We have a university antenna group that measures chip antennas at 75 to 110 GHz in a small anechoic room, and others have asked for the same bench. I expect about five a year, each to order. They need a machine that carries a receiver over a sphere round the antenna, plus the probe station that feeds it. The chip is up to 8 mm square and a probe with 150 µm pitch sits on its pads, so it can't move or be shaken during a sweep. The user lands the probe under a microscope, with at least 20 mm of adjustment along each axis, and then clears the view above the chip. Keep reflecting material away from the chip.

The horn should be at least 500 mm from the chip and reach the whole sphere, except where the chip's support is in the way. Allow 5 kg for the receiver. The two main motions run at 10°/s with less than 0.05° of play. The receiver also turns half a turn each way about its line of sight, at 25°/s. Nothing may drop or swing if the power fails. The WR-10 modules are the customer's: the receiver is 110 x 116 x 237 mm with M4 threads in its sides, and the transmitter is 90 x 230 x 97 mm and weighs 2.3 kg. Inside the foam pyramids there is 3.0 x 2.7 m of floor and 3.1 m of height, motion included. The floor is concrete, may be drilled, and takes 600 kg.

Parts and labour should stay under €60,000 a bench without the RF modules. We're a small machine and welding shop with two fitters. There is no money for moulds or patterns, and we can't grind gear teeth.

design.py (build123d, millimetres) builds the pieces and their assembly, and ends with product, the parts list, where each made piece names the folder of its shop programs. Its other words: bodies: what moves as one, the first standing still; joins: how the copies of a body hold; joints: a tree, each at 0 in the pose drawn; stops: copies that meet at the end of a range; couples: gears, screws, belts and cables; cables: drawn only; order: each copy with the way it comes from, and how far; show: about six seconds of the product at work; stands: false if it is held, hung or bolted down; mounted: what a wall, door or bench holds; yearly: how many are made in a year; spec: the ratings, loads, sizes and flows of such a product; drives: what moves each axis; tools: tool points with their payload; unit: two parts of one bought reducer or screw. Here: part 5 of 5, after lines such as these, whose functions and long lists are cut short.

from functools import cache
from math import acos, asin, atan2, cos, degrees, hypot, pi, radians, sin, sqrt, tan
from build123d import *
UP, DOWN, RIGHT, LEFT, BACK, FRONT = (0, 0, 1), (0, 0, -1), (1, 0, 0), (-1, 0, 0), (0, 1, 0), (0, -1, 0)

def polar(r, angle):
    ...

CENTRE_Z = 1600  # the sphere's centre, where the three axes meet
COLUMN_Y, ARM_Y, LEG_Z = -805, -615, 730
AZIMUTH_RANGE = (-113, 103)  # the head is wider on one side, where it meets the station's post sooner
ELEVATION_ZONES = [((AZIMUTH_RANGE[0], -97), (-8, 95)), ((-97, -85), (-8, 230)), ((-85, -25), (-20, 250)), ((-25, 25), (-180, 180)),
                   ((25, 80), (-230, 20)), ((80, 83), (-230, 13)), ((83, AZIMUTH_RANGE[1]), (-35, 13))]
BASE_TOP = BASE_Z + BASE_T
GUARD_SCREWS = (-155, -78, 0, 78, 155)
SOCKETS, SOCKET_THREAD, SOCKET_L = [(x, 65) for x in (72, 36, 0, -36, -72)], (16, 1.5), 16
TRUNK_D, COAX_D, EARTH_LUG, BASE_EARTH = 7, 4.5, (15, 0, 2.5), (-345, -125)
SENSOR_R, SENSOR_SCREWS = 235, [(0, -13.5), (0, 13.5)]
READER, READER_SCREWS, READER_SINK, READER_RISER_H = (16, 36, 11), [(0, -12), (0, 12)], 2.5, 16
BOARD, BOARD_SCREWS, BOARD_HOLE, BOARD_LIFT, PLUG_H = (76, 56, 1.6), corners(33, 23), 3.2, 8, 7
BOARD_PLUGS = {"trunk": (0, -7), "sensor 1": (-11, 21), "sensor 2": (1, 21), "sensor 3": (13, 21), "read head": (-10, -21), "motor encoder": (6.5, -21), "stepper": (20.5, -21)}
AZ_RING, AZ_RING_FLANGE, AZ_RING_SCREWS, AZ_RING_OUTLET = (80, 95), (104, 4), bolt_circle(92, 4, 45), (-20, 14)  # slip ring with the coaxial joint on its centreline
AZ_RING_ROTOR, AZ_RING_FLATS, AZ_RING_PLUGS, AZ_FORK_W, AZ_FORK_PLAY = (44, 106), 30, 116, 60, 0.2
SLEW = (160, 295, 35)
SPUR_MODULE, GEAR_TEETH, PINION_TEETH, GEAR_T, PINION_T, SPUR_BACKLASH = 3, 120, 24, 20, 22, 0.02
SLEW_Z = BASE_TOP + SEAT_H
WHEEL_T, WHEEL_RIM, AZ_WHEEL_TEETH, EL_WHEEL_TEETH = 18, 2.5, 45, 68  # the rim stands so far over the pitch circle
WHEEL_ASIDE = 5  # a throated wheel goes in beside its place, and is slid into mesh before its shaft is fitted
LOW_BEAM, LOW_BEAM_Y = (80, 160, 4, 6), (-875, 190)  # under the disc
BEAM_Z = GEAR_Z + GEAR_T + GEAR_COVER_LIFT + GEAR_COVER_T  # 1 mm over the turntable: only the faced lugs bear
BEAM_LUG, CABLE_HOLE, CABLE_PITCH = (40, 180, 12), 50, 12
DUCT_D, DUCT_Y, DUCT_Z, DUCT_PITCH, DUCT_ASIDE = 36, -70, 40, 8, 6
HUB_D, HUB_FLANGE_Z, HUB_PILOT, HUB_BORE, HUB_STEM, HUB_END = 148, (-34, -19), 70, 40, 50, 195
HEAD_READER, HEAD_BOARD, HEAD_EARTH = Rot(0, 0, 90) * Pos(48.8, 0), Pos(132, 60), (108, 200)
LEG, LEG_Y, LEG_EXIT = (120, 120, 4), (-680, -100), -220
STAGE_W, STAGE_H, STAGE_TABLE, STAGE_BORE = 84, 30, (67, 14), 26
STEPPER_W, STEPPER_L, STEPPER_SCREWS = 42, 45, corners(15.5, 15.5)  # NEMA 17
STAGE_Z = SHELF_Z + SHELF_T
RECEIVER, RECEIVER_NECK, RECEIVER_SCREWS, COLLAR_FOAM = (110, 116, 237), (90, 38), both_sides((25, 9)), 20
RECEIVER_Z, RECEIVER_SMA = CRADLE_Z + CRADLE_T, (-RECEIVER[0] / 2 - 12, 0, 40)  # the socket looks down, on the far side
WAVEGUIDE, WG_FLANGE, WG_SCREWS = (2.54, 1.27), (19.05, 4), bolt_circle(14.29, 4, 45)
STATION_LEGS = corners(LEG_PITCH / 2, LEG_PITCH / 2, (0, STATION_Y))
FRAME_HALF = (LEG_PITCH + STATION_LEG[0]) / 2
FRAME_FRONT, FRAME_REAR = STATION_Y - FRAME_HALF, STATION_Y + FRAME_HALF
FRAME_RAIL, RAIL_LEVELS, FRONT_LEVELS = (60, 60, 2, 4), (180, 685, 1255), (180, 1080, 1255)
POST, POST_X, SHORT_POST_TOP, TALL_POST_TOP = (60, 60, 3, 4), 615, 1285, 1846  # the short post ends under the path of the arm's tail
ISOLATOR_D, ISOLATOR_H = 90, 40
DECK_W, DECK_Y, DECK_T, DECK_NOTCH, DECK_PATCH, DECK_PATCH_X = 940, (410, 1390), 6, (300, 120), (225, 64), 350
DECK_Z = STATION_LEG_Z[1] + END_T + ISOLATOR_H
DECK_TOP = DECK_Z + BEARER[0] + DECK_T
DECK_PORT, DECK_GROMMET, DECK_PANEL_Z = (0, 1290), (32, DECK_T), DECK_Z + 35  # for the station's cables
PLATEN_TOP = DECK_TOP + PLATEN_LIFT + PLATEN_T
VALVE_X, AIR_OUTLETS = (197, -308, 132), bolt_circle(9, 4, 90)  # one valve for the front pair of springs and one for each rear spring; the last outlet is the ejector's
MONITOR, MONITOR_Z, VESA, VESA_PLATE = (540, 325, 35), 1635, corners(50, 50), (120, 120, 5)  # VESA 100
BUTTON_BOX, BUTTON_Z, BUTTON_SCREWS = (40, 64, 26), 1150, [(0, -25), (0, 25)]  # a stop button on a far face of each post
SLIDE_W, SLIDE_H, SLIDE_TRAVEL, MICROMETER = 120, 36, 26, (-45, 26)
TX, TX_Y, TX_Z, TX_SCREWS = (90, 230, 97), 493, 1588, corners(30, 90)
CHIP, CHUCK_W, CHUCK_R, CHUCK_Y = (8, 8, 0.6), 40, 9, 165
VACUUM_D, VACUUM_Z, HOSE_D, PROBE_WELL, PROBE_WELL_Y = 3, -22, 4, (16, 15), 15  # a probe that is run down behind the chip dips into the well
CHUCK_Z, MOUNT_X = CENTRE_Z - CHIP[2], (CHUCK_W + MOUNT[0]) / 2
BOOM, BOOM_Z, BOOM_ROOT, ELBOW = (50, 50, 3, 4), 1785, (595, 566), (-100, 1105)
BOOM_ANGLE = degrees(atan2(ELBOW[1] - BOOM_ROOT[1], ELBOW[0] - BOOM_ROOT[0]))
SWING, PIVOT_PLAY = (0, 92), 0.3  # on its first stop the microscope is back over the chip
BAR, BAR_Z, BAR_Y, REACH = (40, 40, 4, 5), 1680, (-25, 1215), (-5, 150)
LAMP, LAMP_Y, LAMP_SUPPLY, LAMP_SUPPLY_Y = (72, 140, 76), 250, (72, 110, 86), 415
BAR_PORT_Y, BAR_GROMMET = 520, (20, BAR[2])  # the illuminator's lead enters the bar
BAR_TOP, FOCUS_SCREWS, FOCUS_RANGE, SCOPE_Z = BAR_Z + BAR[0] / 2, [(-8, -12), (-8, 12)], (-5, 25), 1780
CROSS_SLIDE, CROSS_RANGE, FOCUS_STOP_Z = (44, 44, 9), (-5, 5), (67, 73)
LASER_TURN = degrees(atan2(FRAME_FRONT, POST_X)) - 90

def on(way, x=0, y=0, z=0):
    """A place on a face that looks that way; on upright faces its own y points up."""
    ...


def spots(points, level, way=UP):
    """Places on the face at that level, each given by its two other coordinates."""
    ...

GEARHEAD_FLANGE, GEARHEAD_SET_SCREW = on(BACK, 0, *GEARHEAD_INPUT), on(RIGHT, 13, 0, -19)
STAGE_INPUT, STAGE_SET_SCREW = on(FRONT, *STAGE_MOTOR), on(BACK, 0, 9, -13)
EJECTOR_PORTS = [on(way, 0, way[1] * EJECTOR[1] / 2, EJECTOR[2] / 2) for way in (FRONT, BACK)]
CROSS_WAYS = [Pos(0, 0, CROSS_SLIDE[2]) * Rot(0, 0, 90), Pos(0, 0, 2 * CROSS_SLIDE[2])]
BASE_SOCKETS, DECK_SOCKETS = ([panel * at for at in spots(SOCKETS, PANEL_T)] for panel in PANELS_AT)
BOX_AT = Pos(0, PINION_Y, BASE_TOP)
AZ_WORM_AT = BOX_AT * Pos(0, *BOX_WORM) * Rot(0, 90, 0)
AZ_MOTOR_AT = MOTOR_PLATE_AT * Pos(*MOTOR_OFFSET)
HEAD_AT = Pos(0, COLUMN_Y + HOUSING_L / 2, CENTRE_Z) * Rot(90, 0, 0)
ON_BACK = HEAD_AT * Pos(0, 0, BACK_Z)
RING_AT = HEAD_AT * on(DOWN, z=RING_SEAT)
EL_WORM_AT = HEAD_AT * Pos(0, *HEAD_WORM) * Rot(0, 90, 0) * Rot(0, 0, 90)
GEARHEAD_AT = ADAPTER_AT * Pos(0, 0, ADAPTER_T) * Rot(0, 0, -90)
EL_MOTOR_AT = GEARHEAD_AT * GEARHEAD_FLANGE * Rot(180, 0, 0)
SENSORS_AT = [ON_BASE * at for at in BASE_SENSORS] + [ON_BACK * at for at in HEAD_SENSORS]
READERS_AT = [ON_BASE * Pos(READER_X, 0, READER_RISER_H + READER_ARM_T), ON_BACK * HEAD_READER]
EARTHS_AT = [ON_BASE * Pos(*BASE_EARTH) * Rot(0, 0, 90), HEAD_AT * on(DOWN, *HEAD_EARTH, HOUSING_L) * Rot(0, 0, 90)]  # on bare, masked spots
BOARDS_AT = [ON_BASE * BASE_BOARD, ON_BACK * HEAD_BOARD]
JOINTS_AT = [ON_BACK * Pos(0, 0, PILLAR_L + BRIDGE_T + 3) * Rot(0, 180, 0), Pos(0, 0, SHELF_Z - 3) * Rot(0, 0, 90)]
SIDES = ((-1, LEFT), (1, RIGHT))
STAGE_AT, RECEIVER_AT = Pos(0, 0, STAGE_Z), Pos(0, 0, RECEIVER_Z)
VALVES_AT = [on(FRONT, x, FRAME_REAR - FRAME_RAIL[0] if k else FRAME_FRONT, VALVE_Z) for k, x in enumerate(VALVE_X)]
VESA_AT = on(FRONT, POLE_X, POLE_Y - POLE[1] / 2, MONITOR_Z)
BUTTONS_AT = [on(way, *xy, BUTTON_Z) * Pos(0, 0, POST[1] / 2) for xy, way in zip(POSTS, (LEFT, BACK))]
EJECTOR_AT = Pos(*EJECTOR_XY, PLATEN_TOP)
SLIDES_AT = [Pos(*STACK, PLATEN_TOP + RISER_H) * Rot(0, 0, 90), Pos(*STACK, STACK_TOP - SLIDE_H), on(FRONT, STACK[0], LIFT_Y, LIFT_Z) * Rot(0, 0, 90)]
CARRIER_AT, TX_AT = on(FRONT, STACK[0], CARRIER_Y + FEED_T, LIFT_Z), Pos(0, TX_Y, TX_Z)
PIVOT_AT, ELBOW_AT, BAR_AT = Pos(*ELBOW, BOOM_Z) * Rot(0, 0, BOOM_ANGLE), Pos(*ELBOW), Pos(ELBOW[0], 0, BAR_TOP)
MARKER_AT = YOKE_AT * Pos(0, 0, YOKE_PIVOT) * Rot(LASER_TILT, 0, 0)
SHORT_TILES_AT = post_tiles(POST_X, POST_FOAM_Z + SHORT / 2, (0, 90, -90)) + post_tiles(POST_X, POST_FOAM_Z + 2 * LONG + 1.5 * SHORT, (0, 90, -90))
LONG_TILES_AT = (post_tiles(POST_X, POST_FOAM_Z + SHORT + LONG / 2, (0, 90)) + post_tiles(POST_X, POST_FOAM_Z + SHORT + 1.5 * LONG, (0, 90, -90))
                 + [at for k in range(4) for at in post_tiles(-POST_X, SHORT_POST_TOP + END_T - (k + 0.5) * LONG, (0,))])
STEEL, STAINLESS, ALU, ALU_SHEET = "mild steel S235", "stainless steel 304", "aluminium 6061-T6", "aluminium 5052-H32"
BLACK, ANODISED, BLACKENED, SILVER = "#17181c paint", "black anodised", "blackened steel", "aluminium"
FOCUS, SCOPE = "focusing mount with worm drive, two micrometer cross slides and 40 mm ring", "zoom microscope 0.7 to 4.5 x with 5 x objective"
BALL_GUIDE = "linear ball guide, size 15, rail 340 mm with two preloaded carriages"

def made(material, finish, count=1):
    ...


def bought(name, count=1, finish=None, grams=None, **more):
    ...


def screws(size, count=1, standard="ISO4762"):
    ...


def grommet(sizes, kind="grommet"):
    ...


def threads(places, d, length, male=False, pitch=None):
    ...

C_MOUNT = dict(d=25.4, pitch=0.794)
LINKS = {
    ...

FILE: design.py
    "bar": {
        "Microscope bar": made(STEEL, BLACK), "Bar stop screw": screws("M4x6", 2), "Illuminator": bought("fibre illuminator 24 V", 1, BLACK, 550),
        "Illuminator supply": bought("illuminator controller 24 V", 1, BLACK, 450), "Illuminator screw": screws("M4x8", 4), "Bar grommet": grommet(BAR_GROMMET),
        "Guide rail": bought(BALL_GUIDE, 1, "steel", 490), "Guide rail screw": screws("M4x16", 6),
        "Focus foot": bought(FOCUS, 1, BLACK, 50, threads=threads(spots(FOCUS_SCREWS, 0, DOWN), 5, 8)), "Focus screw": screws("M5x10", 2),
    },
    "fine y": {"Focus saddle": bought(FOCUS, 1, BLACK, 80)},
    "fine x": {"Focus column": bought(FOCUS, 1, BLACK, 500), "Focus knob": bought(FOCUS, 2, SILVER, 70)},
    "microscope": {
        "Focus slide": bought(FOCUS, 1, BLACK, 280, threads=threads([on(FRONT, -ELBOW[0], -28, SCOPE_Z - BAR_TOP - 16)], 5, 8)),
        "Microscope set screw": screws("M5x8", 1, "ISO4026"), "Objective": bought(SCOPE, 1, "chrome", 110),
        "Microscope": bought(SCOPE, 1, BLACK, 450, threads=threads([Pos(0, 0, 136)], length=4, male=True, **C_MOUNT)),
        "Camera": bought("USB camera, C-mount", 1, "grey paint", 150, threads=threads([on(DOWN)], length=6, **C_MOUNT)),
    },
}

PIECES, COPIES, BODIES = {}, {}, {link: [] for link in LINKS}
for link, members in LINKS.items():
    for name, (count, piece) in members.items():
        PIECES[name] = piece if "bought" in piece else {"folder": name.lower().replace(" ", "_"), **piece}
        new = [f"{name}-{len(COPIES.get(name, [])) + k + 1}" for k in range(count)]
        COPIES[name] = COPIES.get(name, []) + new
        BODIES[link] += new


def each(*items):
    """Copies, from copy names, piece names (all its copies) and (piece, first, last)."""
    return [copy for item in items for copy in (COPIES[item[0]][item[1] - 1:item[2]] if isinstance(item, tuple) else COPIES.get(item, [item]))]


def joined(how, host, *items):
    return [[copy, host, how] for copy in each(*items)]


FRONT_RAILS, REAR_RAILS, LEFT_RAILS, RIGHT_RAILS = (("Frame rail", first, last) for first, last in ((1, 2), (3, 4), (5, 7), (8, 10)))
DOWEL_HOSTS = ["Base plate-1"] * 3 + [f"{host}-1" for host in ("Turntable", "Column pad", "Head housing", "Head housing", "Elevation hub", "Arm spacer") for _ in SIDES]
PIN_HOSTS = [host for host in each("Elevation hub", "Nut bar", "Stage shelf", "Stage shelf", "Stage shelf", "Corner block") for _ in SIDES]
JOINS = [
    # MIG fillets on steel, TIG on aluminium and stainless
    *joined("weld", "Low beam-1", "Beam lug", "Stop dog", "Disc boss", "Column pad"),
    *joined("weld", "Column-1", "Column flange", "Gusset cheek", "Collar bar"),
    *joined("weld", "Column flange-1", "Gusset cheek"), *joined("weld", "Gusset back-1", "Gusset cheek"),
    *joined("weld", "Saddle plate-1", "Saddle side"), *joined("weld", "Head cover-1", "Cover lug"), *joined("weld", "Radial beam-1", "Hub plate"),
    *joined("weld", "Station leg-1", "Leg end-1", "Leg end-5", FRONT_RAILS, "Valve rail", LEFT_RAILS, ("Post tie", 1, 2)),
    *joined("weld", "Station leg-2", "Leg end-2", "Leg end-6", REAR_RAILS, "Rear valve rail", LEFT_RAILS),
    *joined("weld", "Station leg-3", "Leg end-3", "Leg end-7", FRONT_RAILS, "Valve rail", RIGHT_RAILS, ("Post tie", 3, 4)),
    *joined("weld", "Station leg-4", "Leg end-4", "Leg end-8", REAR_RAILS, "Rear valve rail", RIGHT_RAILS, "Pole tie"),
    *joined("weld", "Short post-1", ("Post tie", 1, 2), "Post end-1", "Post end-3"),
    *joined("weld", "Tall post-1", ("Post tie", 3, 4), "Post end-2", "Post cap", "Boom lug"),
    *joined("weld", "Monitor pole-1", "Pole tie", "Monitor plate"), *joined("weld", "Boom-1", "Boom root", "Pivot block", "Swing stop"),
    *joined("weld", "Deck plate-1", "Deck bearer", "Deck rib", "Deck rear rim", "Deck front rim", "Deck notch rim"),
    # Dowels (m6 in H7), bushes (r6) and lip seals bring their own oversize, and are drawn at their nominal size
    *[[pin, host, "press"] for pin, host in zip(each("Dowel", "Locating pin"), DOWEL_HOSTS + PIN_HOSTS)],
    *joined("press", "Turntable-1", "Gear dowel"), *joined("press", "Pivot block-1", "Pivot bush"),
    *joined("press", "Worm box-1", "Worm seal", "Shaft bearing outer ring-1"), *joined("press", "Worm box lid-1", "Shaft seal"),
    *joined("press", "Pinion shaft-1", "Shaft bearing inner ring"), *joined("press", "Back plate-1", "Hub seal"),
    *joined("press", "Azimuth worm-1", ("Worm bearing inner ring", 1, 2)), *joined("press", "Elevation worm-1", ("Worm bearing inner ring", 3, 4)),
    *[[f"Stop buffer-{k}", f"Stop post-{k}", "press"] for k in (1, 2)], *joined("press", "Saddle plate-1", "Saddle cable grip"),
    *joined("glue", "Azimuth hub-1", "Azimuth encoder ring"),  # retaining compound
    *joined("glue", "Receiver cradle-1", "Drive sleeve"), *joined("glue", "Receiver-1", "Horn absorber"), *joined("glue", "Platen-1", "Platen absorber"),
    *joined("rests", "Disc-1", "Disc absorber", "Disc plug"), *joined("glue", "Gusset back-1", "Gusset absorber"),
    *joined("glue", "Column-1", "Column side absorber", "Column front absorber"), *joined("glue", "Deck front rim-2", "Deck absorber"),
    *joined("glue", "Head cover-1", "Head side absorber", "Head top absorber", "Head front absorber"),
    *joined("glue", "Radial beam-1", "Beam side absorber", "Corner side absorber", "Beam front absorber"), *joined("glue", "Beam front absorber-1", "Hub absorber"),
    *joined("glue", "Arm cap-1", "Cap absorber"), *joined("glue", "Cross leg-1", "Leg top absorber", "Leg under absorber", "Leg side absorber"),
    *joined("glue", "Station leg-1", "Front absorber", "Skirt absorber", ("Side absorber", 1, 2)), *joined("glue", "Station leg-2", ("Side absorber", 1, 4)),
    *joined("glue", "Station leg-3", "Front absorber", "Skirt absorber", ("Side absorber", 5, 6)), *joined("glue", "Station leg-4", ("Side absorber", 3, 6)),
    *joined("glue", "Tall post-1", "Short post absorber", ("Long post absorber", 1, 5)), *joined("glue", "Short post-1", ("Long post absorber", 6, 9)),
    *[[f"Deck bearer-{k // 2 + 1}", f"Isolator-{k + 1}", "rests"] for k in range(4)], *joined("rests", "Chuck nose-1", "Chip antenna"),
    *joined("press", "Chuck mount-1", "Chuck dowel"), *joined("press", "Antenna chuck-1", "Nose pin"), *joined("glue", "Chuck nose-1", "Nose pin"),
]


# ======== Order of assembly; set screws, and the screws of drives and moving links, go in with medium threadlocker
def put(way, travel, *items):
    """One step for each item."""
    return [{"put": each(item), "from": way, "travel": travel} for item in items]


def together(way, travel, *items, **more):
    return [{"put": each(*items), "from": way, "travel": travel, **more}]


def opposite(name, travel, ways=(LEFT, RIGHT)):
    """Half of the copies from each side."""
    half = len(COPIES[name]) // 2
    return put(ways[0], travel, (name, 1, half)) + put(ways[1], travel, (name, half + 1, 2 * half))


def group(name, first, steps, way, travel, **more):
    return [{"group": name, "steps": [{"put": each(*first)}, *steps]}, {"put": [f"@{name}"], "from": way, "travel": travel, **more}]


def bearing(name, k):
    return f"{name} bearing inner ring-{k}", f"{name} bearing outer ring-{k}"


def worm_group(name, first):
    return group(name.lower(), [name], together(LEFT, 20, *bearing("Worm", first)) + together(RIGHT, 60, *bearing("Worm", first + 1)), LEFT, 200)


def heading(angle):
    return (*polar(1, angle), 0)


AZIMUTH_DRIVE = [
    *together(UP, 60, *bearing("Shaft", 1)), *put(LEFT, 130, "Preload shim-2"), *worm_group("Azimuth worm", 1),
    *put(LEFT, 30, "Preload shim-1", "Worm cap-1", ("Worm cap screw", 1, 4)), *put(RIGHT, 50, "Worm seal"),
    *put(UP, 50, "Wheel spacer"), {"put": each("Azimuth wheel"), "path": [(0, -WHEEL_ASIDE, 0), (0, 0, 50)]},
    *group("pinion shaft", ["Pinion shaft"], put(heading(180 / PINION_TEETH), 10, "Shaft key-1"), UP, 60),
    *together(UP, 50, *bearing("Shaft", 2)), *put(UP, 50, "Worm box lid", "Lid screw", "Shaft seal"), *put(heading(180 / PINION_TEETH), 10, "Shaft key-2"),
    *put(UP, 30, "Pinion", "Pinion retainer", "Pinion screw"), *put(RIGHT, 50, "Motor plate", "Motor plate screw"),
    *together(LEFT, 40, "Azimuth motor", "Azimuth rotor"), *put(LEFT, 100, ("Servo screw", 1, 4)), *put(DOWN, 10, "Pulley key"),
    *put(RIGHT, 30, "Worm pulley", "Motor pulley"), *put(DOWN, 15, "Worm pulley set screw"), *put(BACK, 15, "Motor pulley set screw"),
    {"put": each("Toothed belt"), "in_place": "wound"},  # it is endless, and is slipped over the pulleys with the motor plate slid in
    *put(RIGHT, 40, "Belt guard standoff", "Belt guard", "Belt guard screw"),
]
BASE_ORDER = [
    *group("base", ["Base plate"], put(DOWN, 50, "Levelling foot") + put(UP, 30, "Foot nut"), UP, 60),
    *put(UP, 40, ("Dowel", 1, 3)), *together(UP, 30, "Azimuth slip ring", "Azimuth slip ring rotor"),
    *put(UP, 120, "Slip ring screw", "Reader riser", "Earth lug-1", "Earth screw-1", ("Limit sensor", 1, 3), ("Sensor screw", 1, 6),
         ("Board standoff", 1, 4), "Limit board-1", ("Board screw", 1, 4), "Azimuth housing"),
    *together(UP, 100, *bearing("Slewing", 1)), *put(UP, 110, "Slewing screw", "Stop post", "Stop buffer", "Stop post screw"),
    *group("azimuth drive", ["Worm box"], AZIMUTH_DRIVE, UP, 100), *put(UP, 90, "Box screw", "Mesh block", "Mesh block screw"), *put(BACK, 35, "Mesh screw", "Mesh nut"),
    *group("azimuth hub", ["Azimuth hub"], put(DOWN, 30, "Azimuth encoder ring"), UP, 110), *put(UP, 30, "Azimuth fork", ("Fork screw", 1, 2)),
    *put(UP, 60, "Azimuth gear", "Turntable", "Gear dowel", "Turntable screw"),
    *group("read head", ["Reader arm"], put(UP, 20, "Encoder read head-1", ("Read head screw", 1, 2)), RIGHT, 112, path=[(112, 0, 0), (0, 0, 110)]),
    *put(UP, 30, "Reader arm screw"),
    *put(LEFT, 30, "Socket panel-1", ("Panel screw", 1, 2), "Motor socket", "Coaxial socket-1", ("Signal socket", 1, 2)),
    *put(UP, 140, "Drive guard", "Cover standoff"),
    *[step for screw, angle in zip(each("Guard screw"), GUARD_SCREWS) for step in put(heading(angle), 20, screw)],
    *group("low beam", ["Low beam"], opposite("Beam lug", 20) + put(DOWN, 20, "Stop dog") + put(UP, 20, "Disc boss", "Column pad"), UP, 100),
    *put(UP, 90, ("Dowel", 4, 5), "Beam screw", "Beam grommet", "Foot shim"), *opposite("Gear cover", 420), *put(UP, 20, "Gear cover screw"),
    *group("column", ["Column flange"], put(UP, 20, "Column", "Gusset cheek") + put(BACK, 230, "Gusset back") + opposite("Collar bar", 20, (FRONT, BACK)), UP, 30),
    *put(UP, 30, "Column screw", ("Dowel", 6, 7), "Disc", "Disc screw"),
]
HEAD_DRIVE = [
    *put(DOWN, 30, ("Dowel", 8, 9)), *group("saddle", ["Saddle plate"], put(DOWN, 20, "Saddle side"), DOWN, 30), *put(DOWN, 120, "Saddle screw", "Saddle cable grip"),
    *together(BACK, 30, *bearing("Elevation", 1)), *put(BACK, 40, "Outer ring screw"),
    *put(LEFT, 160, "Preload shim-4"), *worm_group("Elevation worm", 3), *put(LEFT, 30, "Preload shim-3", "Worm cap-2", ("Worm cap screw", 5, 8)),
    *group("gearhead", ["Gearhead", "Gearhead output", "Gearhead input"], put(LEFT, 50, "Gearhead adapter", "Gearhead screw") + put(UP, 10, "Gearhead key"), RIGHT, 40),
    *put(RIGHT, 30, "Adapter screw"), *put(UP, 40, "Grease plug"),
    *together(UP, 40, "Elevation motor", "Elevation rotor"), *put(UP, 140, ("Servo screw", 5, 8)),
    *put(tuple(Plane(GEARHEAD_AT * GEARHEAD_FLANGE).x_dir), 40, "Gearhead set screw"),
    {"put": each("Elevation wheel"), "path": [(0, 0, -WHEEL_ASIDE), (0, -60, 0)]},
    *group("elevation hub", ["Elevation hub"], put(FRONT, 15, ("Locating pin", 1, 2)), BACK, 230), *put(BACK, 40, "Hub screw"),
    *put(FRONT, 110, "Wheel screw", ("Dowel", 10, 11), "Back plate", "Back plate screw", "Hub seal", "Elevation encoder ring"), *put(DOWN, 20, "Encoder set screw"),
    *put(FRONT, 110, "Encoder read head-2", ("Read head screw", 3, 4),
         ("Limit sensor", 4, 5), ("Sensor screw", 7, 10), ("Board standoff", 5, 8), "Limit board-2", ("Board screw", 5, 8), "Limit cam"),
    *put(BACK, 20, "Earth lug-2", "Earth screw-2"), *put(DOWN, 20, "Cam set screw"), *put(FRONT, 20, "Bridge standoff"),
    *together(FRONT, 70, "Slip ring", "Slip ring rotor"), *put(DOWN, 30, "Slip ring set screw"),
    *put(FRONT, 30, "Elevation fork", ("Fork screw", 3, 4), "Joint bridge", "Bridge screw"),
    *together(FRONT, 50, "Rotary joint-1", "Rotary joint rotor-1"), *put(FRONT, 30, ("Rotary joint screw", 1, 3)),
]
HEAD_ORDER = [
    *group("head", ["Head housing"], HEAD_DRIVE, UP, 110), *put(FRONT, 140, "Collar shim"), *opposite("Collar screw", 30),
    *group("rear cover", ["Rear cover"], opposite("Cover rail", 20) + opposite("Rear cover screw", 20), FRONT, 140), *put(FRONT, 50, "Rail screw"),
]
CROSS_LEG = [
    *put(FRONT, 120, ("Nut bar", 1, 2)), *put(UP, 80, ("Locating pin", 3, 6), "Corner block", "Corner flange screw", "Leg top absorber"), *put(BACK, 40, ("Nut bar", 3, 4)),
    *put(LEFT, 25, ("Locating pin", 7, 8)), *put(RIGHT, 25, ("Locating pin", 9, 10)),
    *opposite("End cheek", 20), *opposite("Cheek screw", 30), *put(DOWN, 50, "Leg grommet", "Stage shelf"),
    *put(LEFT, 25, ("Locating pin", 11, 12)), *put(RIGHT, 25, ("Locating pin", 13, 14)), *opposite("Shelf screw", 30), *put(UP, 25, ("Locating pin", 15, 16)),
    *together(DOWN, 50, "Rotary joint-2", "Rotary joint rotor-2"), *put(DOWN, 30, ("Rotary joint screw", 4, 6)),  # with the receiver's lead screwed on
    *group("stage", ["Stage body", "Stage table", "Stage input"], together(FRONT, 30, "Polarisation motor", "Polarisation rotor") + put(FRONT, 60, "Stepper screw")
           + put(UP, 30, "Coupling set screw"), UP, 40),
    *put(UP, 50, "Stage screw"), *group("cradle", ["Receiver cradle"], put(DOWN, 20, "Drive sleeve"), UP, 50), *put(UP, 30, "Cradle screw"),
]
ARM_ORDER = [
    *put(BACK, 70, ("Dowel", 12, 13), "Arm spacer", ("Dowel", 14, 15)),
    *group("radial beam", ["Radial beam"], put(FRONT, 20, "Hub plate") + put(UP, 360, "Counterweight") + put(FRONT, 30, "Counterweight screw")
           + put(UP, 30, "Arm cap", "Arm cap screw"), BACK, 30),
    *put(BACK, 90, "Arm screw"), *group("cross leg", ["Cross leg"], CROSS_LEG, DOWN, 70), *put(LEFT, 25, ("Locating pin", 17, 18)), *opposite("Corner side screw", 20),
    *together(UP, 30, "Receiver", "Receiver handle"), *opposite("Receiver screw", 20, (FRONT, BACK)), *put(UP, 30, "Horn absorber", "Horn"),
    *[{"put": [screw], "path": [(0, 0, 10), (3 * x, 3 * y, 0)]} for screw, (x, y) in zip(each("Horn screw"), WG_SCREWS)],
]
FRAME = [
    *put(DOWN, 20, ("Leg end", 1, 4)), *put(UP, 20, ("Leg end", 5, 8)), *put(FRONT, 80, FRONT_RAILS, "Valve rail"), *put(BACK, 80, REAR_RAILS, "Rear valve rail"),
    *put(LEFT, 80, LEFT_RAILS, ("Post tie", 1, 2), "Short post"), *put(RIGHT, 80, RIGHT_RAILS, ("Post tie", 3, 4), "Tall post", "Pole tie", "Monitor pole"),
    *put(DOWN, 20, ("Post end", 1, 2)), *put(UP, 20, "Post end-3", "Post cap"), *put(BACK, 20, "Boom lug"), *put(FRONT, 20, "Monitor plate"),
    *put(DOWN, 50, "Station foot"),
]
MICROSCOPE_BAR = [
    *put(UP, 20, "Guide rail", "Guide rail screw"), *put(BACK, 200, "Guide carriage"),
    *put(UP, 60, "Guide sleeve", "Carriage screw", "Pivot pin", "Pivot pin screw", "Swing quadrant", "Quadrant screw"), *put(LEFT, 30, "Reach clamp screw", "Bar stop screw"),
    *put(UP, 20, "Bar grommet", "Illuminator", "Illuminator supply", "Illuminator screw"),
    *together(UP, 20, "Focus foot", "Focus saddle", "Focus column", "Focus knob", "Focus slide"), *put(DOWN, 60, "Focus screw"),
]


def slide_steps(k, way):
    return together(way, 30, f"Slide base-{k}", f"Slide table-{k}", f"Micrometer-{k}") + put(way, 50, ("Slide screw", 4 * k - 3, 4 * k))


STATION_ORDER = [
    *group("frame", ["Station leg"], FRAME, BACK, 100), *put(UP, 20, "Isolator"), *put(FRONT, 20, "Levelling valve", "Valve screw"),
    *group("deck", ["Deck plate"], put(DOWN, 70, "Deck bearer", "Deck rib", "Deck rear rim", "Deck front rim", "Deck notch rim"), UP, 80),
    *put(BACK, 30, "Socket panel-2", ("Panel screw", 3, 4), ("Coaxial socket", 2, 3), ("Signal socket", 3, 4), "Air coupling"),
    *put(UP, 20, "Deck grommet", "Platen pillar"),
    *group("platen", ["Platen"], put(UP, 20, "Slide riser") + put(DOWN, 40, "Slide riser screw", "Chuck mount") + put(UP, 40, "Mount screw"), UP, 70),
    *put(UP, 80, "Platen screw", "Platen absorber", "Vacuum ejector", "Ejector screw"), *put(LEFT, 30, "Chuck dowel"),
    *group("chuck", ["Antenna chuck"], put(FRONT, 50, "Nose pin", "Chuck nose"), LEFT, 30), *put(RIGHT, 50, "Chuck screw"), *put(UP, 40, "Chip antenna"),
    *slide_steps(1, UP), *slide_steps(2, UP), *put(UP, 30, "Lift foot", "Lift foot screw"), *put(FRONT, 30, "Lift plate", "Lift plate screw"), *slide_steps(3, FRONT),
    *group("carrier", ["Module shelf"], put(BACK, 30, "Carrier plate", "Module shelf screw") + put(UP, 20, "Transmit module", "Probe arm")
           + put(DOWN, 30, "Module screw", "Probe arm screw"), FRONT, 30, path=[(0, -30, 0), (0, 0, 280)]),
    *put(FRONT, 30, "Carrier screw"),
    *group("waveguide", ["Waveguide"], put(FRONT, 10, "Probe") + put(BACK, 15, ("Waveguide screw", 5, 8)), UP, 40), *put(FRONT, 15, ("Waveguide screw", 1, 4)),
    *put(LEFT, 20, "Probe screw"), *together(FRONT, 30, "Monitor", "Monitor screen"), *put(BACK, 40, "Monitor screw"),
    *opposite("Stop button", 40, (LEFT, BACK)), *opposite("Stop button screw", 40, (LEFT, BACK)),
    *group("boom", ["Boom"], put(RIGHT, 20, "Boom root") + put(heading(BOOM_ANGLE), 20, "Pivot block") + put(DOWN, 20, "Swing stop")
           + opposite("Pivot bush", 30, (DOWN, UP)), UP, 190),
    *put(RIGHT, 30, "Boom screw", "Boom hand screw"),
    *group("bar", ["Microscope bar"], MICROSCOPE_BAR, DOWN, 80), *put(UP, 30, "Pivot cap", "Pivot cap screw"), *put(DOWN, 30, "Swing clamp washer", "Swing clamp screw"),
    *together(UP, 140, "Microscope", "Objective"), *put(FRONT, 20, "Microscope set screw"), *put(UP, 20, "Camera"),
    *put(UP, 80, "Laser yoke", "Yoke screw", "Laser marker"), *opposite("Marker screw", 20, (heading(LASER_TURN + 180), heading(LASER_TURN))),
]
CLADDING_ORDER = [
    *group("head cover", ["Head cover"], put(FRONT, 30, ("Cover lug", 1, 3)) + put(DOWN, 30, ("Cover lug", 4, 5)) + put(BACK, 20, "Head front absorber"), UP, 520),
    *put(FRONT, 30, "Cover screw"), {"put": each("Head floor"), "path": [(0, 0, -20), (0, 4, 0), (260, 0, 0)]}, *put(DOWN, 20, "Floor screw"),
    *put(UP, 20, "Disc absorber", "Disc plug", "Gusset absorber", "Head top absorber", "Cap absorber"), *put(BACK, 20, "Column front absorber", "Beam front absorber", "Hub absorber"),
    *[step for name in ("Column", "Head", "Beam", "Corner", "Leg") for step in opposite(f"{name} side absorber", 20)], *put(DOWN, 20, "Leg under absorber"),
    *put(FRONT, 8, "Front absorber", "Skirt absorber", "Deck absorber"), *put(LEFT, 15, ("Side absorber", 1, 2)), *put(BACK, 20, ("Side absorber", 3, 4)), *put(RIGHT, 15, ("Side absorber", 5, 6)),
    *[step for copy, at in zip(each("Short post absorber", "Long post absorber"), SHORT_TILES_AT + LONG_TILES_AT) for step in put(tuple(Plane(at).z_dir), 20, copy)],
]


# ======== Cables
def cable(kind, *route, bend=3.6):
    """A route lists corners after the body that holds them; each is rounded to so many diameters."""
    (d, finish), held = kind, []
    for item in route:
        if isinstance(item, str):
            body = item
        else:
            held.append((body, Vector(item)))
    ways = [(b - a).normalized() for (_, a), (_, b) in zip(held, held[1:])]
    through = [(*held[0], ways[0])]
    for (body, corner), before, after in zip(held[1:], ways, ways[1:]):
        r, half = bend * d, radians(before.get_angle(after)) / 2
        crown = (body, corner + (after - before).normalized() * r * (1 / cos(half) - 1), (before + after).normalized())
        through += [(body, corner - before * r * tan(half), before), *[crown] * (half > pi / 8), (body, corner + after * r * tan(half), after)]
    through.append((*held[-1], ways[-1]))
    return {"d": d, "finish": finish, "through": [[body, tuple(point), tuple(way)] for body, point, way in through]}


def within(frame, *points):
    return [(frame * Pos(*point)).position for point in points]


def from_socket(at, length, aside=0, over=0):
    return within(at, (aside, over, -SOCKET_L), (aside, over, -SOCKET_L - length))


def to_plug(board, name, rise):
    top = BOARD_LIFT + BOARD[2] + PLUG_H
    return within(BOARDS_AT[board], (*BOARD_PLUGS[name], top + rise), (*BOARD_PLUGS[name], top))


def round_axis(r, z, *angles):
    return [(*polar(r, angle), z) for angle in angles]


POWER, TRUNK, LEAD, SENSOR_LEAD, COAX = (TRUNK_D, "orange rubber"), (TRUNK_D, "grey rubber"), (3.5, "black rubber"), (3, "black rubber"), (COAX_D, "#6a4a9c rubber")
GREY_COAX, BLACK_COAX, HOSE, FIBRE, EARTH = (5, "grey rubber"), (5, "black rubber"), (HOSE_D, "dark grey rubber"), (7, "dark grey rubber"), (2.5, "green rubber")
SLOT_Z, RUN_Z, DUCT_AT = BASE_TOP - 7, BEAM_Z + LOW_BEAM[0] / 2, HEAD_AT * Pos(-DUCT_ASIDE, DUCT_Y + DUCT_ASIDE, DUCT_Z)


def under_housing(socket_at, side):
    """From a socket, below the stop dog's path, along the base's slot to the slip ring."""
    y = 7.5 * side
    return ["base", *from_socket(socket_at, 20), (-305, y, 45), (-245, y, 45), (-210, y, SLOT_Z), (AZ_RING_OUTLET[0], y, SLOT_Z)]


def up_column(side):
    """From the slip ring through the beam, the column and the head's duct."""
    x, z = CABLE_PITCH * side, DUCT_PITCH * side
    return ["column", (x, 0, BASE_TOP + AZ_RING_PLUGS), (x, 0, RUN_Z), (x, COLUMN_Y, RUN_Z), (x, COLUMN_Y, 1200), *within(DUCT_AT, (0, -200, z), (0, 0, z))]

def base_sensor_lead(k, *angles):
    r, plug = 192 - 6 * k, to_plug(0, f"sensor {3 - k}", 16)
    return cable(SENSOR_LEAD, "base", *within(SENSORS_AT[k], (-9, 0, 3), (r - SENSOR_R, 0, 3)), *round_axis(r, BASE_TOP + 3, *angles),
                 (plug[0].X, 200, BASE_TOP + 3), plug[0] - (0, 22, 0), *plug)


def down_arm(x):
    return [(x, ARM_Y, CENTRE_Z), (x, ARM_Y, LEG_Z), (x, LEG_EXIT, LEG_Z)]


def from_slip_ring(side):
    """From the rotor's end face, over the stem's end beside the fork, into the hub's bore."""
    start, bore = (-20 * side, 21 * side), (6 * side, 15 * side)
    return within(HEAD_AT, (*start, HUB_END), (*start, HUB_END + 15), (*bore, HUB_END + 15), (*bore, 100), (8 * side, 0, 20))


def to_deck_socket(k, length=130, aside=0, over=0):
    return from_socket(DECK_SOCKETS[k], length, aside, over)[::-1]


def feed_cable(kind, k, x, hang):
    """Over the deck's front edge, and in a slack loop to the sockets at its rear."""
    edge = 218 - 8 * k
    return cable(kind, "feed z", *within(TX_AT, (x, TX[1] / 2 + 12, 50), (x, TX[1] / 2 + 80, 50)), "base", (x + 18, 690, PLATEN_TOP + 14), (edge, 600 - 12 * k, PLATEN_TOP + 8),
                 (edge, 490, PLATEN_TOP + 8), (edge, DECK_Y[0] - 12, DECK_TOP + 12), (edge, DECK_Y[0] - 12, DECK_Z - 25), (hang - 20, 440, 1290), (hang, 470, 1200),
                 (hang, 590, 1115), (hang, 800, 950), *to_deck_socket(k), bend=7)


def out_of_bar(x, k):
    """From the bar's rear end, in a slack loop through the deck."""
    end, loop = (ELBOW[0] + x, BAR_Y[1] + 60), DECK_TOP + 35 + x
    return [(*end, BAR_Z), (*end, BAR_Z - 80), "base", (x - 230, 1290, loop), (x - 120, 1180, loop), (x, 1220, loop),
            (x, DECK_PORT[1], loop), (x, DECK_PORT[1], DECK_SOCKETS[k].position.Z), *to_deck_socket(k, 30, x / 2)]


AIR_Z, OVER_RAILS = DECK_Z - ISOLATOR_H + 11, RAIL_LEVELS[-1] + FRAME_RAIL[0] / 2 + 6
CABLES = [
    # Base
    cable(POWER, "base", *from_socket(BASE_SOCKETS[4], 30), (-300, 200, 95), (-130, 350, 106), (-20, 389, 106), *within(AZ_MOTOR_AT, (37, 36, -30), (10, 36, -30))),
    cable(TRUNK, "base", *from_socket(BASE_SOCKETS[3], 50), (-285, 165, 85), *to_plug(0, "trunk", 34)),
    cable(LEAD, "base", *within(AZ_MOTOR_AT, (0, 36, -83), (0, 36, -120)), (-120, 320, 75), *to_plug(0, "motor encoder", 24)),
    cable(LEAD, "base", *within(READERS_AT[0], (READER[0] / 2, 0, 5)), *round_axis(172, 60, *range(360, 149, -30)), (-105, 200, 66), (-105, 296, 66),
          *to_plug(0, "read head", 15)),
    base_sensor_lead(0, 145), base_sensor_lead(1, *range(245, 144, -25)), base_sensor_lead(2, *range(370, 144, -25)),
    cable(EARTH, "base", *from_socket(BASE_SOCKETS[0], 14, 6), *within(EARTHS_AT[0], (32, 0, EARTH_LUG[2]), EARTH_LUG)),
    # Through the azimuth to the head
    *[cable(kind, *under_housing(BASE_SOCKETS[k], k - 1)) for k, kind in enumerate((POWER, COAX, TRUNK))],
    cable(COAX, *up_column(0), *within(DUCT_AT, (146, 0, 0)), *within(ON_BACK, (130, -42, -30), (130, -42, 111)),
          *within(JOINTS_AT[0], (-60, 0, -9), (-15, 0, -9))),
    cable(POWER, *up_column(-1), *within(DUCT_AT, (166, 0, -8), (166, 84, -8), (138, 164, -8)), *within(HEAD_AT, (132, 156, DUCT_Z - 8), (132, 156, 66))),
    cable(TRUNK, *up_column(1), *within(DUCT_AT, (124, 0, 8)), *within(ON_BACK, (118, -30, -35), (118, -30, 72)), *to_plug(1, "trunk", 55)),
    # Head
    cable(LEAD, "column", *within(HEAD_AT, (132, 240, 66), (132, 240, 15), (132, -25, 15)), *within(ON_BACK, (132, -25, 38)), *to_plug(1, "motor encoder", 21)),
    cable(LEAD, "column", *within(READERS_AT[1], (0, -READER[1] / 2, 6), (0, -78, 6)), *within(ON_BACK, (92, 39, 32)), *to_plug(1, "read head", 15)),
    cable(SENSOR_LEAD, "column", *within(SENSORS_AT[3], (0, 9, 15), (0, 81, 15), (28, 81, 32)), *to_plug(1, "sensor 1", 15)),
    cable(SENSOR_LEAD, "column", *within(SENSORS_AT[4], (0, -9, 15), (0, -108, 15)), *within(ON_BACK, (133, 108, 32)), *to_plug(1, "sensor 2", 15)),
    cable(LEAD, "column", *within(ON_BACK, (50, -3, 50), (90, -3, 50)), *to_plug(1, "stepper", 34)),
    cable(SENSOR_LEAD, "column", *within(ON_BACK, (50, 3, 60), (80, 3, 60), (100, 70, 48)), *to_plug(1, "sensor 3", 28)),
    cable(EARTH, "column", *within(HEAD_AT, (126, 156, 76), (HEAD_EARTH[0], 156, 76)), *within(EARTHS_AT[1], (32, 0, EARTH_LUG[2]), EARTH_LUG)),
    # Arm
    cable(COAX, "arm", *within(JOINTS_AT[0], (0, 0, 38)), *down_arm(0), (0, LEG_EXIT, 620), (0, LEG_EXIT + 20, 445), (0, -85, 445),
          *within(JOINTS_AT[1], (-50, 0, -9), (-15, 0, -9)), bend=8),
    cable(LEAD, "arm", *from_slip_ring(1), *down_arm(8), (8, LEG_EXIT, 640), (26, -160, 625),
          *within(STAGE_AT * STAGE_INPUT, (0, 0, STEPPER_L + 30), (0, 0, STEPPER_L + 6))),
    cable(SENSOR_LEAD, "arm", *from_slip_ring(-1), *down_arm(-8), (-8, LEG_EXIT, 640), (-18, -160, 625),
          *within(STAGE_AT, (-18, -150, 27), (-18, -STAGE_W / 2 - 12, 27))),
    cable(COAX, "receiver", *within(JOINTS_AT[1], (0, 0, 38)), *within(RECEIVER_AT, (0, 0, -3.5), (RECEIVER_SMA[0], 0, -3.5), RECEIVER_SMA)),
    # Station
    feed_cable(BLACK_COAX, 0, 22, 330), feed_cable(GREY_COAX, 1, -22, 300),
    cable(HOSE, "base", *within(VALVES_AT[0], (0, -22, 22), (0, -60, 22)), (245, 590, 1115), (200, 800, 950), *to_deck_socket(4, 130, *AIR_OUTLETS[0]), bend=10),
    *[cable(HOSE, "base", *within(VALVES_AT[k], (0, -22, 22), (0, -60, 22), (0, -60, 75)), *to_deck_socket(4, 100, *AIR_OUTLETS[k])) for k in (1, 2)],
    *[cable(HOSE, "base", *within(VALVES_AT[0], (21 * s, 38, 22), (70 * s, 38, 22)), (x - 90 * s, y, AIR_Z), (x - s * ISOLATOR_D / 2, y, AIR_Z))
      for (s, _), (x, y) in zip(SIDES, STATION_LEGS[::2])],
    *[cable(HOSE, "base", *within(valve, (0, 38, 43), (0, 38, 80)), (x, y - 90, AIR_Z), (x, y - ISOLATOR_D / 2, AIR_Z))
      for valve, (x, y) in zip(VALVES_AT[1:], STATION_LEGS[1::2])],
    cable(HOSE, "base", *within(EJECTOR_AT * EJECTOR_PORTS[1], (0, 0, 0), (0, 0, 260)), (0, 1150, DECK_TOP + 16), (0, DECK_PORT[1] - 8, DECK_TOP + 16),
          (0, DECK_PORT[1] - 8, DECK_Z), *to_deck_socket(4, 60, *AIR_OUTLETS[3])),
    cable(HOSE, "base", *within(EJECTOR_AT * EJECTOR_PORTS[0], (0, 0, 0), (0, 0, 90)), (-85, 325, PLATEN_TOP + 11),
          *within(Pos(-CHUCK_W / 2, 0, CHUCK_Z + VACUUM_Z), (-3, 250, -20), (-3, 80, 0), (-22, 30, 0), (-22, 0, 0), (0, 0, 0))),
    *[cable(SENSOR_LEAD, "base", *within(button, (0, BUTTON_BOX[1] / 2, 16), (0, OVER_RAILS - BUTTON_Z, 16)), (s * (POST_X + 45), 560, OVER_RAILS),
            (s * 200, 940, OVER_RAILS), *to_deck_socket(3, 160, 4 * s, -4)) for (s, _), button in zip(SIDES, BUTTONS_AT)],
    cable(FIBRE, "bar", *within(BAR_AT, (0, LAMP_Y - LAMP[1] / 2, 45), (0, LAMP_Y - LAMP[1] / 2 - 35, 45)), "microscope", (0, 75, SCOPE_Z + 17), (0, 42, SCOPE_Z + 17)),
    cable(LEAD, "bar", *within(BAR_AT, (0, LAMP_Y + LAMP[1] / 2, 20), (0, LAMP_SUPPLY_Y - LAMP_SUPPLY[1] / 2, 20))),
    cable(LEAD, "bar", *within(BAR_AT, (0, LAMP_SUPPLY_Y + LAMP_SUPPLY[1] / 2, 20), (0, BAR_PORT_Y, 20), (0, BAR_PORT_Y, -BAR[0] / 2)), *out_of_bar(-6, 3)),
    cable(SENSOR_LEAD, "microscope", (-27, 0, SCOPE_Z + 160), (-50, 0, SCOPE_Z + 160), (-50, -50, SCOPE_Z + 60), "bar", (ELBOW[0] + 8, -55, BAR_Z), *out_of_bar(8, 2)),
    cable(LEAD, "base", *within(VESA_AT, (-85, -100, 12), (-85, DECK_TOP + 22 - MONITOR_Z, 12)), (0, DECK_PORT[1] + 8, DECK_TOP + 22),
          (0, DECK_PORT[1] + 8, DECK_SOCKETS[2].position.Z), *to_deck_socket(2, 30, -4)),
    cable(SENSOR_LEAD, "base", *within(MARKER_AT, (0, 22, 0), (0, 48, 0)), (POST_X + 45, FRAME_FRONT + 45, TALL_POST_TOP - 20), (POST_X + 27, FRAME_FRONT + 34, 1640),
          (POST_X, FRAME_FRONT + 34, AIR_Z), (FRAME_HALF, 680, AIR_Z + 12), (200, 900, AIR_Z + 12), *to_deck_socket(3, 200, over=5)),
]


# ======== Motion
def hinge(name, base, moves, at, axis, **more):
    return {"name": name, "type": "hinge", "on": base, "moves": moves, "at": tuple(at.position), "axis": axis, **more}


def slide(name, base, moves, at, axis, limits, holds_by, **more):
    return {"name": name, "type": "slide", "on": base, "moves": moves, "at": tuple(at.position), "axis": axis, "range": limits, "holds_by": holds_by, **more}


HALF_TRAVEL = (-SLIDE_TRAVEL / 2, SLIDE_TRAVEL / 2)
HAND_SLIDES = [
    slide("feed y", "base", "feed y", SLIDES_AT[0], BACK, HALF_TRAVEL, ["Slide base-1", "Slide table-1"], after={"feed z": 2}),
    slide("feed x", "feed y", "feed x", SLIDES_AT[1], RIGHT, HALF_TRAVEL, ["Slide base-2", "Slide table-2"], after={"feed z": 2}),
    slide("feed z", "feed x", "feed z", SLIDES_AT[2], UP, HALF_TRAVEL, ["Slide base-3", "Slide table-3"], after={"feed y": 10}),
    slide("fine y", "bar", "fine y", BAR_AT * CROSS_WAYS[0], BACK, CROSS_RANGE, ["Focus foot-1", "Focus saddle-1"]),
    slide("fine x", "fine y", "fine x", BAR_AT * CROSS_WAYS[1], RIGHT, CROSS_RANGE, ["Focus saddle-1", "Focus column-1"]),
    slide("focus", "fine x", "microscope", BAR_AT, UP, FOCUS_RANGE, ["Focus column-1", "Focus slide-1"]),
]

product = {
    "name": "Probe-fed millimetre-wave antenna positioner",
    "yearly": 5,
    "pieces": PIECES,
    "bodies": BODIES,
    "joins": JOINS,
    "joints": [
        hinge("azimuth", "base", "column", Pos(0, 0, SLEW_Z + SLEW[2] / 2), UP, range=AZIMUTH_RANGE),
        hinge("elevation", "column", "arm", RING_AT, FRONT, range=(-180, 180)),
        hinge("polarisation", "arm", "receiver", Pos(0, 0, STAGE_Z + STAGE_H), UP, range=(-180, 180)),
        hinge("pinion", "base", "pinion", BOX_AT, UP),
        hinge("azimuth worm", "base", "azimuth worm", AZ_WORM_AT, RIGHT),
        hinge("azimuth rotor", "base", "azimuth rotor", AZ_MOTOR_AT, RIGHT),
        hinge("elevation worm", "column", "elevation worm", EL_WORM_AT, RIGHT),
        hinge("elevation rotor", "column", "elevation rotor", EL_MOTOR_AT, UP),
        hinge("polarisation rotor", "arm", "polarisation rotor", STAGE_AT * STAGE_INPUT, FRONT),
        hinge("microscope swing", "base", "sleeve", PIVOT_AT, DOWN, range=SWING, holds_by=["Swing stop-1", "Swing quadrant-1"]),
        slide("microscope reach", "sleeve", "bar", Pos(*ELBOW, BAR_Z), BACK, REACH, ["Reach clamp screw-1", "Microscope bar-1"], after={"focus": FOCUS_RANGE[1]}),
        *HAND_SLIDES,
    ],
    "stops": [{"joint": joint["name"], "at": end, "between": joint["holds_by"]} for joint in HAND_SLIDES for end in joint["range"]]
    + [{"joint": "microscope swing", "at": end, "between": ["Swing stop-1", "Swing quadrant-1"]} for end in SWING]
    + [{"joint": "microscope reach", "at": end, "between": [screw, "Guide sleeve-1"]} for end, screw in zip(REACH[::-1], each("Bar stop screw"))],
    "couples": [
        {"follows": "pinion", "drive": "azimuth", "ratio": -GEAR_TEETH / PINION_TEETH, "between": ["Pinion-1", "Azimuth gear-1"]},
        {"follows": "azimuth worm", "drive": "pinion", "ratio": AZ_WHEEL_TEETH, "between": ["Azimuth worm-1", "Azimuth wheel-1"]},
        {"follows": "azimuth rotor", "drive": "azimuth worm", "between": ["Motor pulley-1", "Worm pulley-1"], "belt": "Toothed belt-1"},
        {"follows": "elevation worm", "drive": "elevation", "ratio": EL_WHEEL_TEETH, "between": ["Elevation worm-1", "Elevation wheel-1"]},
        {"follows": "elevation rotor", "drive": "elevation worm", "ratio": 5, "between": ["Gearhead input-1", "Gearhead output-1"], "unit": True},
        {"follows": "polarisation rotor", "drive": "polarisation", "ratio": 80, "between": ["Stage input-1", "Stage table-1"], "unit": True},
    ],
    # Azimuth 2 x 45 x 5 = 450:1 and elevation 5 x 68 = 340:1; with 45% in the worms, the motors give 240 and 180 N m at their rated torque.
    # At the rated figures the throated wheels' flanks bear 190 and 260 MPa (ISO 14521; the bronze allows 425). The play is set to 0.02 and 0.03 degrees.
    # The controller reads both absolute ring encoders, and drops the drives' enable if the arm leaves its zones.
    "drives": [
        {"joint": "azimuth", "by": ["Azimuth motor-1", "Azimuth rotor-1"], "rated": 150, "peak": 250, "speed": 10},
        {"joint": "elevation", "by": ["Elevation motor-1", "Elevation rotor-1"], "rated": 135, "peak": 180, "speed": 10, "brake": True, "zones": ELEVATION_ZONES},
        {"joint": "polarisation", "by": ["Polarisation motor-1", "Polarisation rotor-1"], "rated": 4, "peak": 5, "speed": 25},
    ],
    "tools": [{"on": "Receiver cradle-1", "at": (0, 0, RECEIVER_Z + RECEIVER[2] / 2), "payload_kg": 5}],
    # The controller's cabinet (230 V, 6 A) stands outside; its stop button, the two on the station and the room's door switch, in series, open the drives' contactor and drop the brake.
    # Each motor cable's earth core has a lug of its own, on the base plate and in the head. Both servo drives are limited to 2.9 A, so that a stalled axis
    # gives no more than its peak torque. The cabinet's fused rails end at the sockets:
    #   200 V, 2.9 A, azimuth servo drive: motor socket 2, 4 x 0.75 mm2 with earth, to the azimuth motor
    #   200 V, 2.9 A, elevation servo drive, and 24 V, 0.3 A from its brake output: motor socket 1, 6 x 0.75 mm2 with earth, azimuth slip ring, to the elevation motor
    #   24 V, 1.2 A, stepper driver: head trunk through the azimuth slip ring, head board J7, slip ring, to the polarisation motor
    #   24 V, 0.2 A, controller: each trunk, its board's fuse, J2 to J4, to the two limit and three index sensors and the stage's home sensor, which return to its inputs
    #   5 V, 0.25 A each, the drives' encoder inputs: each trunk, its board's J5 to the read head and J6 to the motor's encoder
    #   24 V, 0.1 A, safety relay, two channels: the deck's second signal socket, to the two stop buttons and back
    #   24 V, 4 A, station supply, with USB and video: the deck's two signal sockets, to the illuminator, the camera, the monitor and the laser
    # The analyser feeds the transmit module by two coaxial cables, and the receiver by one through a rotary joint on each axis; both take 9 V, 1 A on the inner conductor.
    # Air at 5 bar goes from the deck's coupling through the three levelling valves to the four springs, and through the ejector, which draws the chuck's vacuum;
    "cables": CABLES,
    "order": BASE_ORDER + HEAD_ORDER + ARM_ORDER + STATION_ORDER + CLADDING_ORDER,
    "show": [
        {"move": {"microscope swing": 60}, "seconds": 0.8},
        {"move": {"elevation": 180}, "seconds": 2},
        {"move": {"azimuth": -60, "polarisation": 90}, "seconds": 1.2},
        {"move": {"azimuth": 60, "elevation": 135}, "seconds": 1.8},
        {"move": {"azimuth": 0, "polarisation": 0}, "seconds": 1},
        {"move": {"elevation": 0, "microscope swing": 0}, "seconds": 1.4},
    ],
    "stands": False,  # the column overhangs the base
    # Four M12 floor anchors through the base plate draw its feet onto the floor, and one holds each station foot by its lug; they are left out
    "mounted": each("Levelling foot", "Station foot"),
    "spec": {
        "grams": 450000,
        "flows": [{"of": "air", "bar": 0.8, "in": (0, 0, CHUCK_Z - 2), "out": (2 - CHUCK_W / 2, 0, CHUCK_Z + VACUUM_Z), "bore": 2}],  # the chuck's vacuum
    },
}
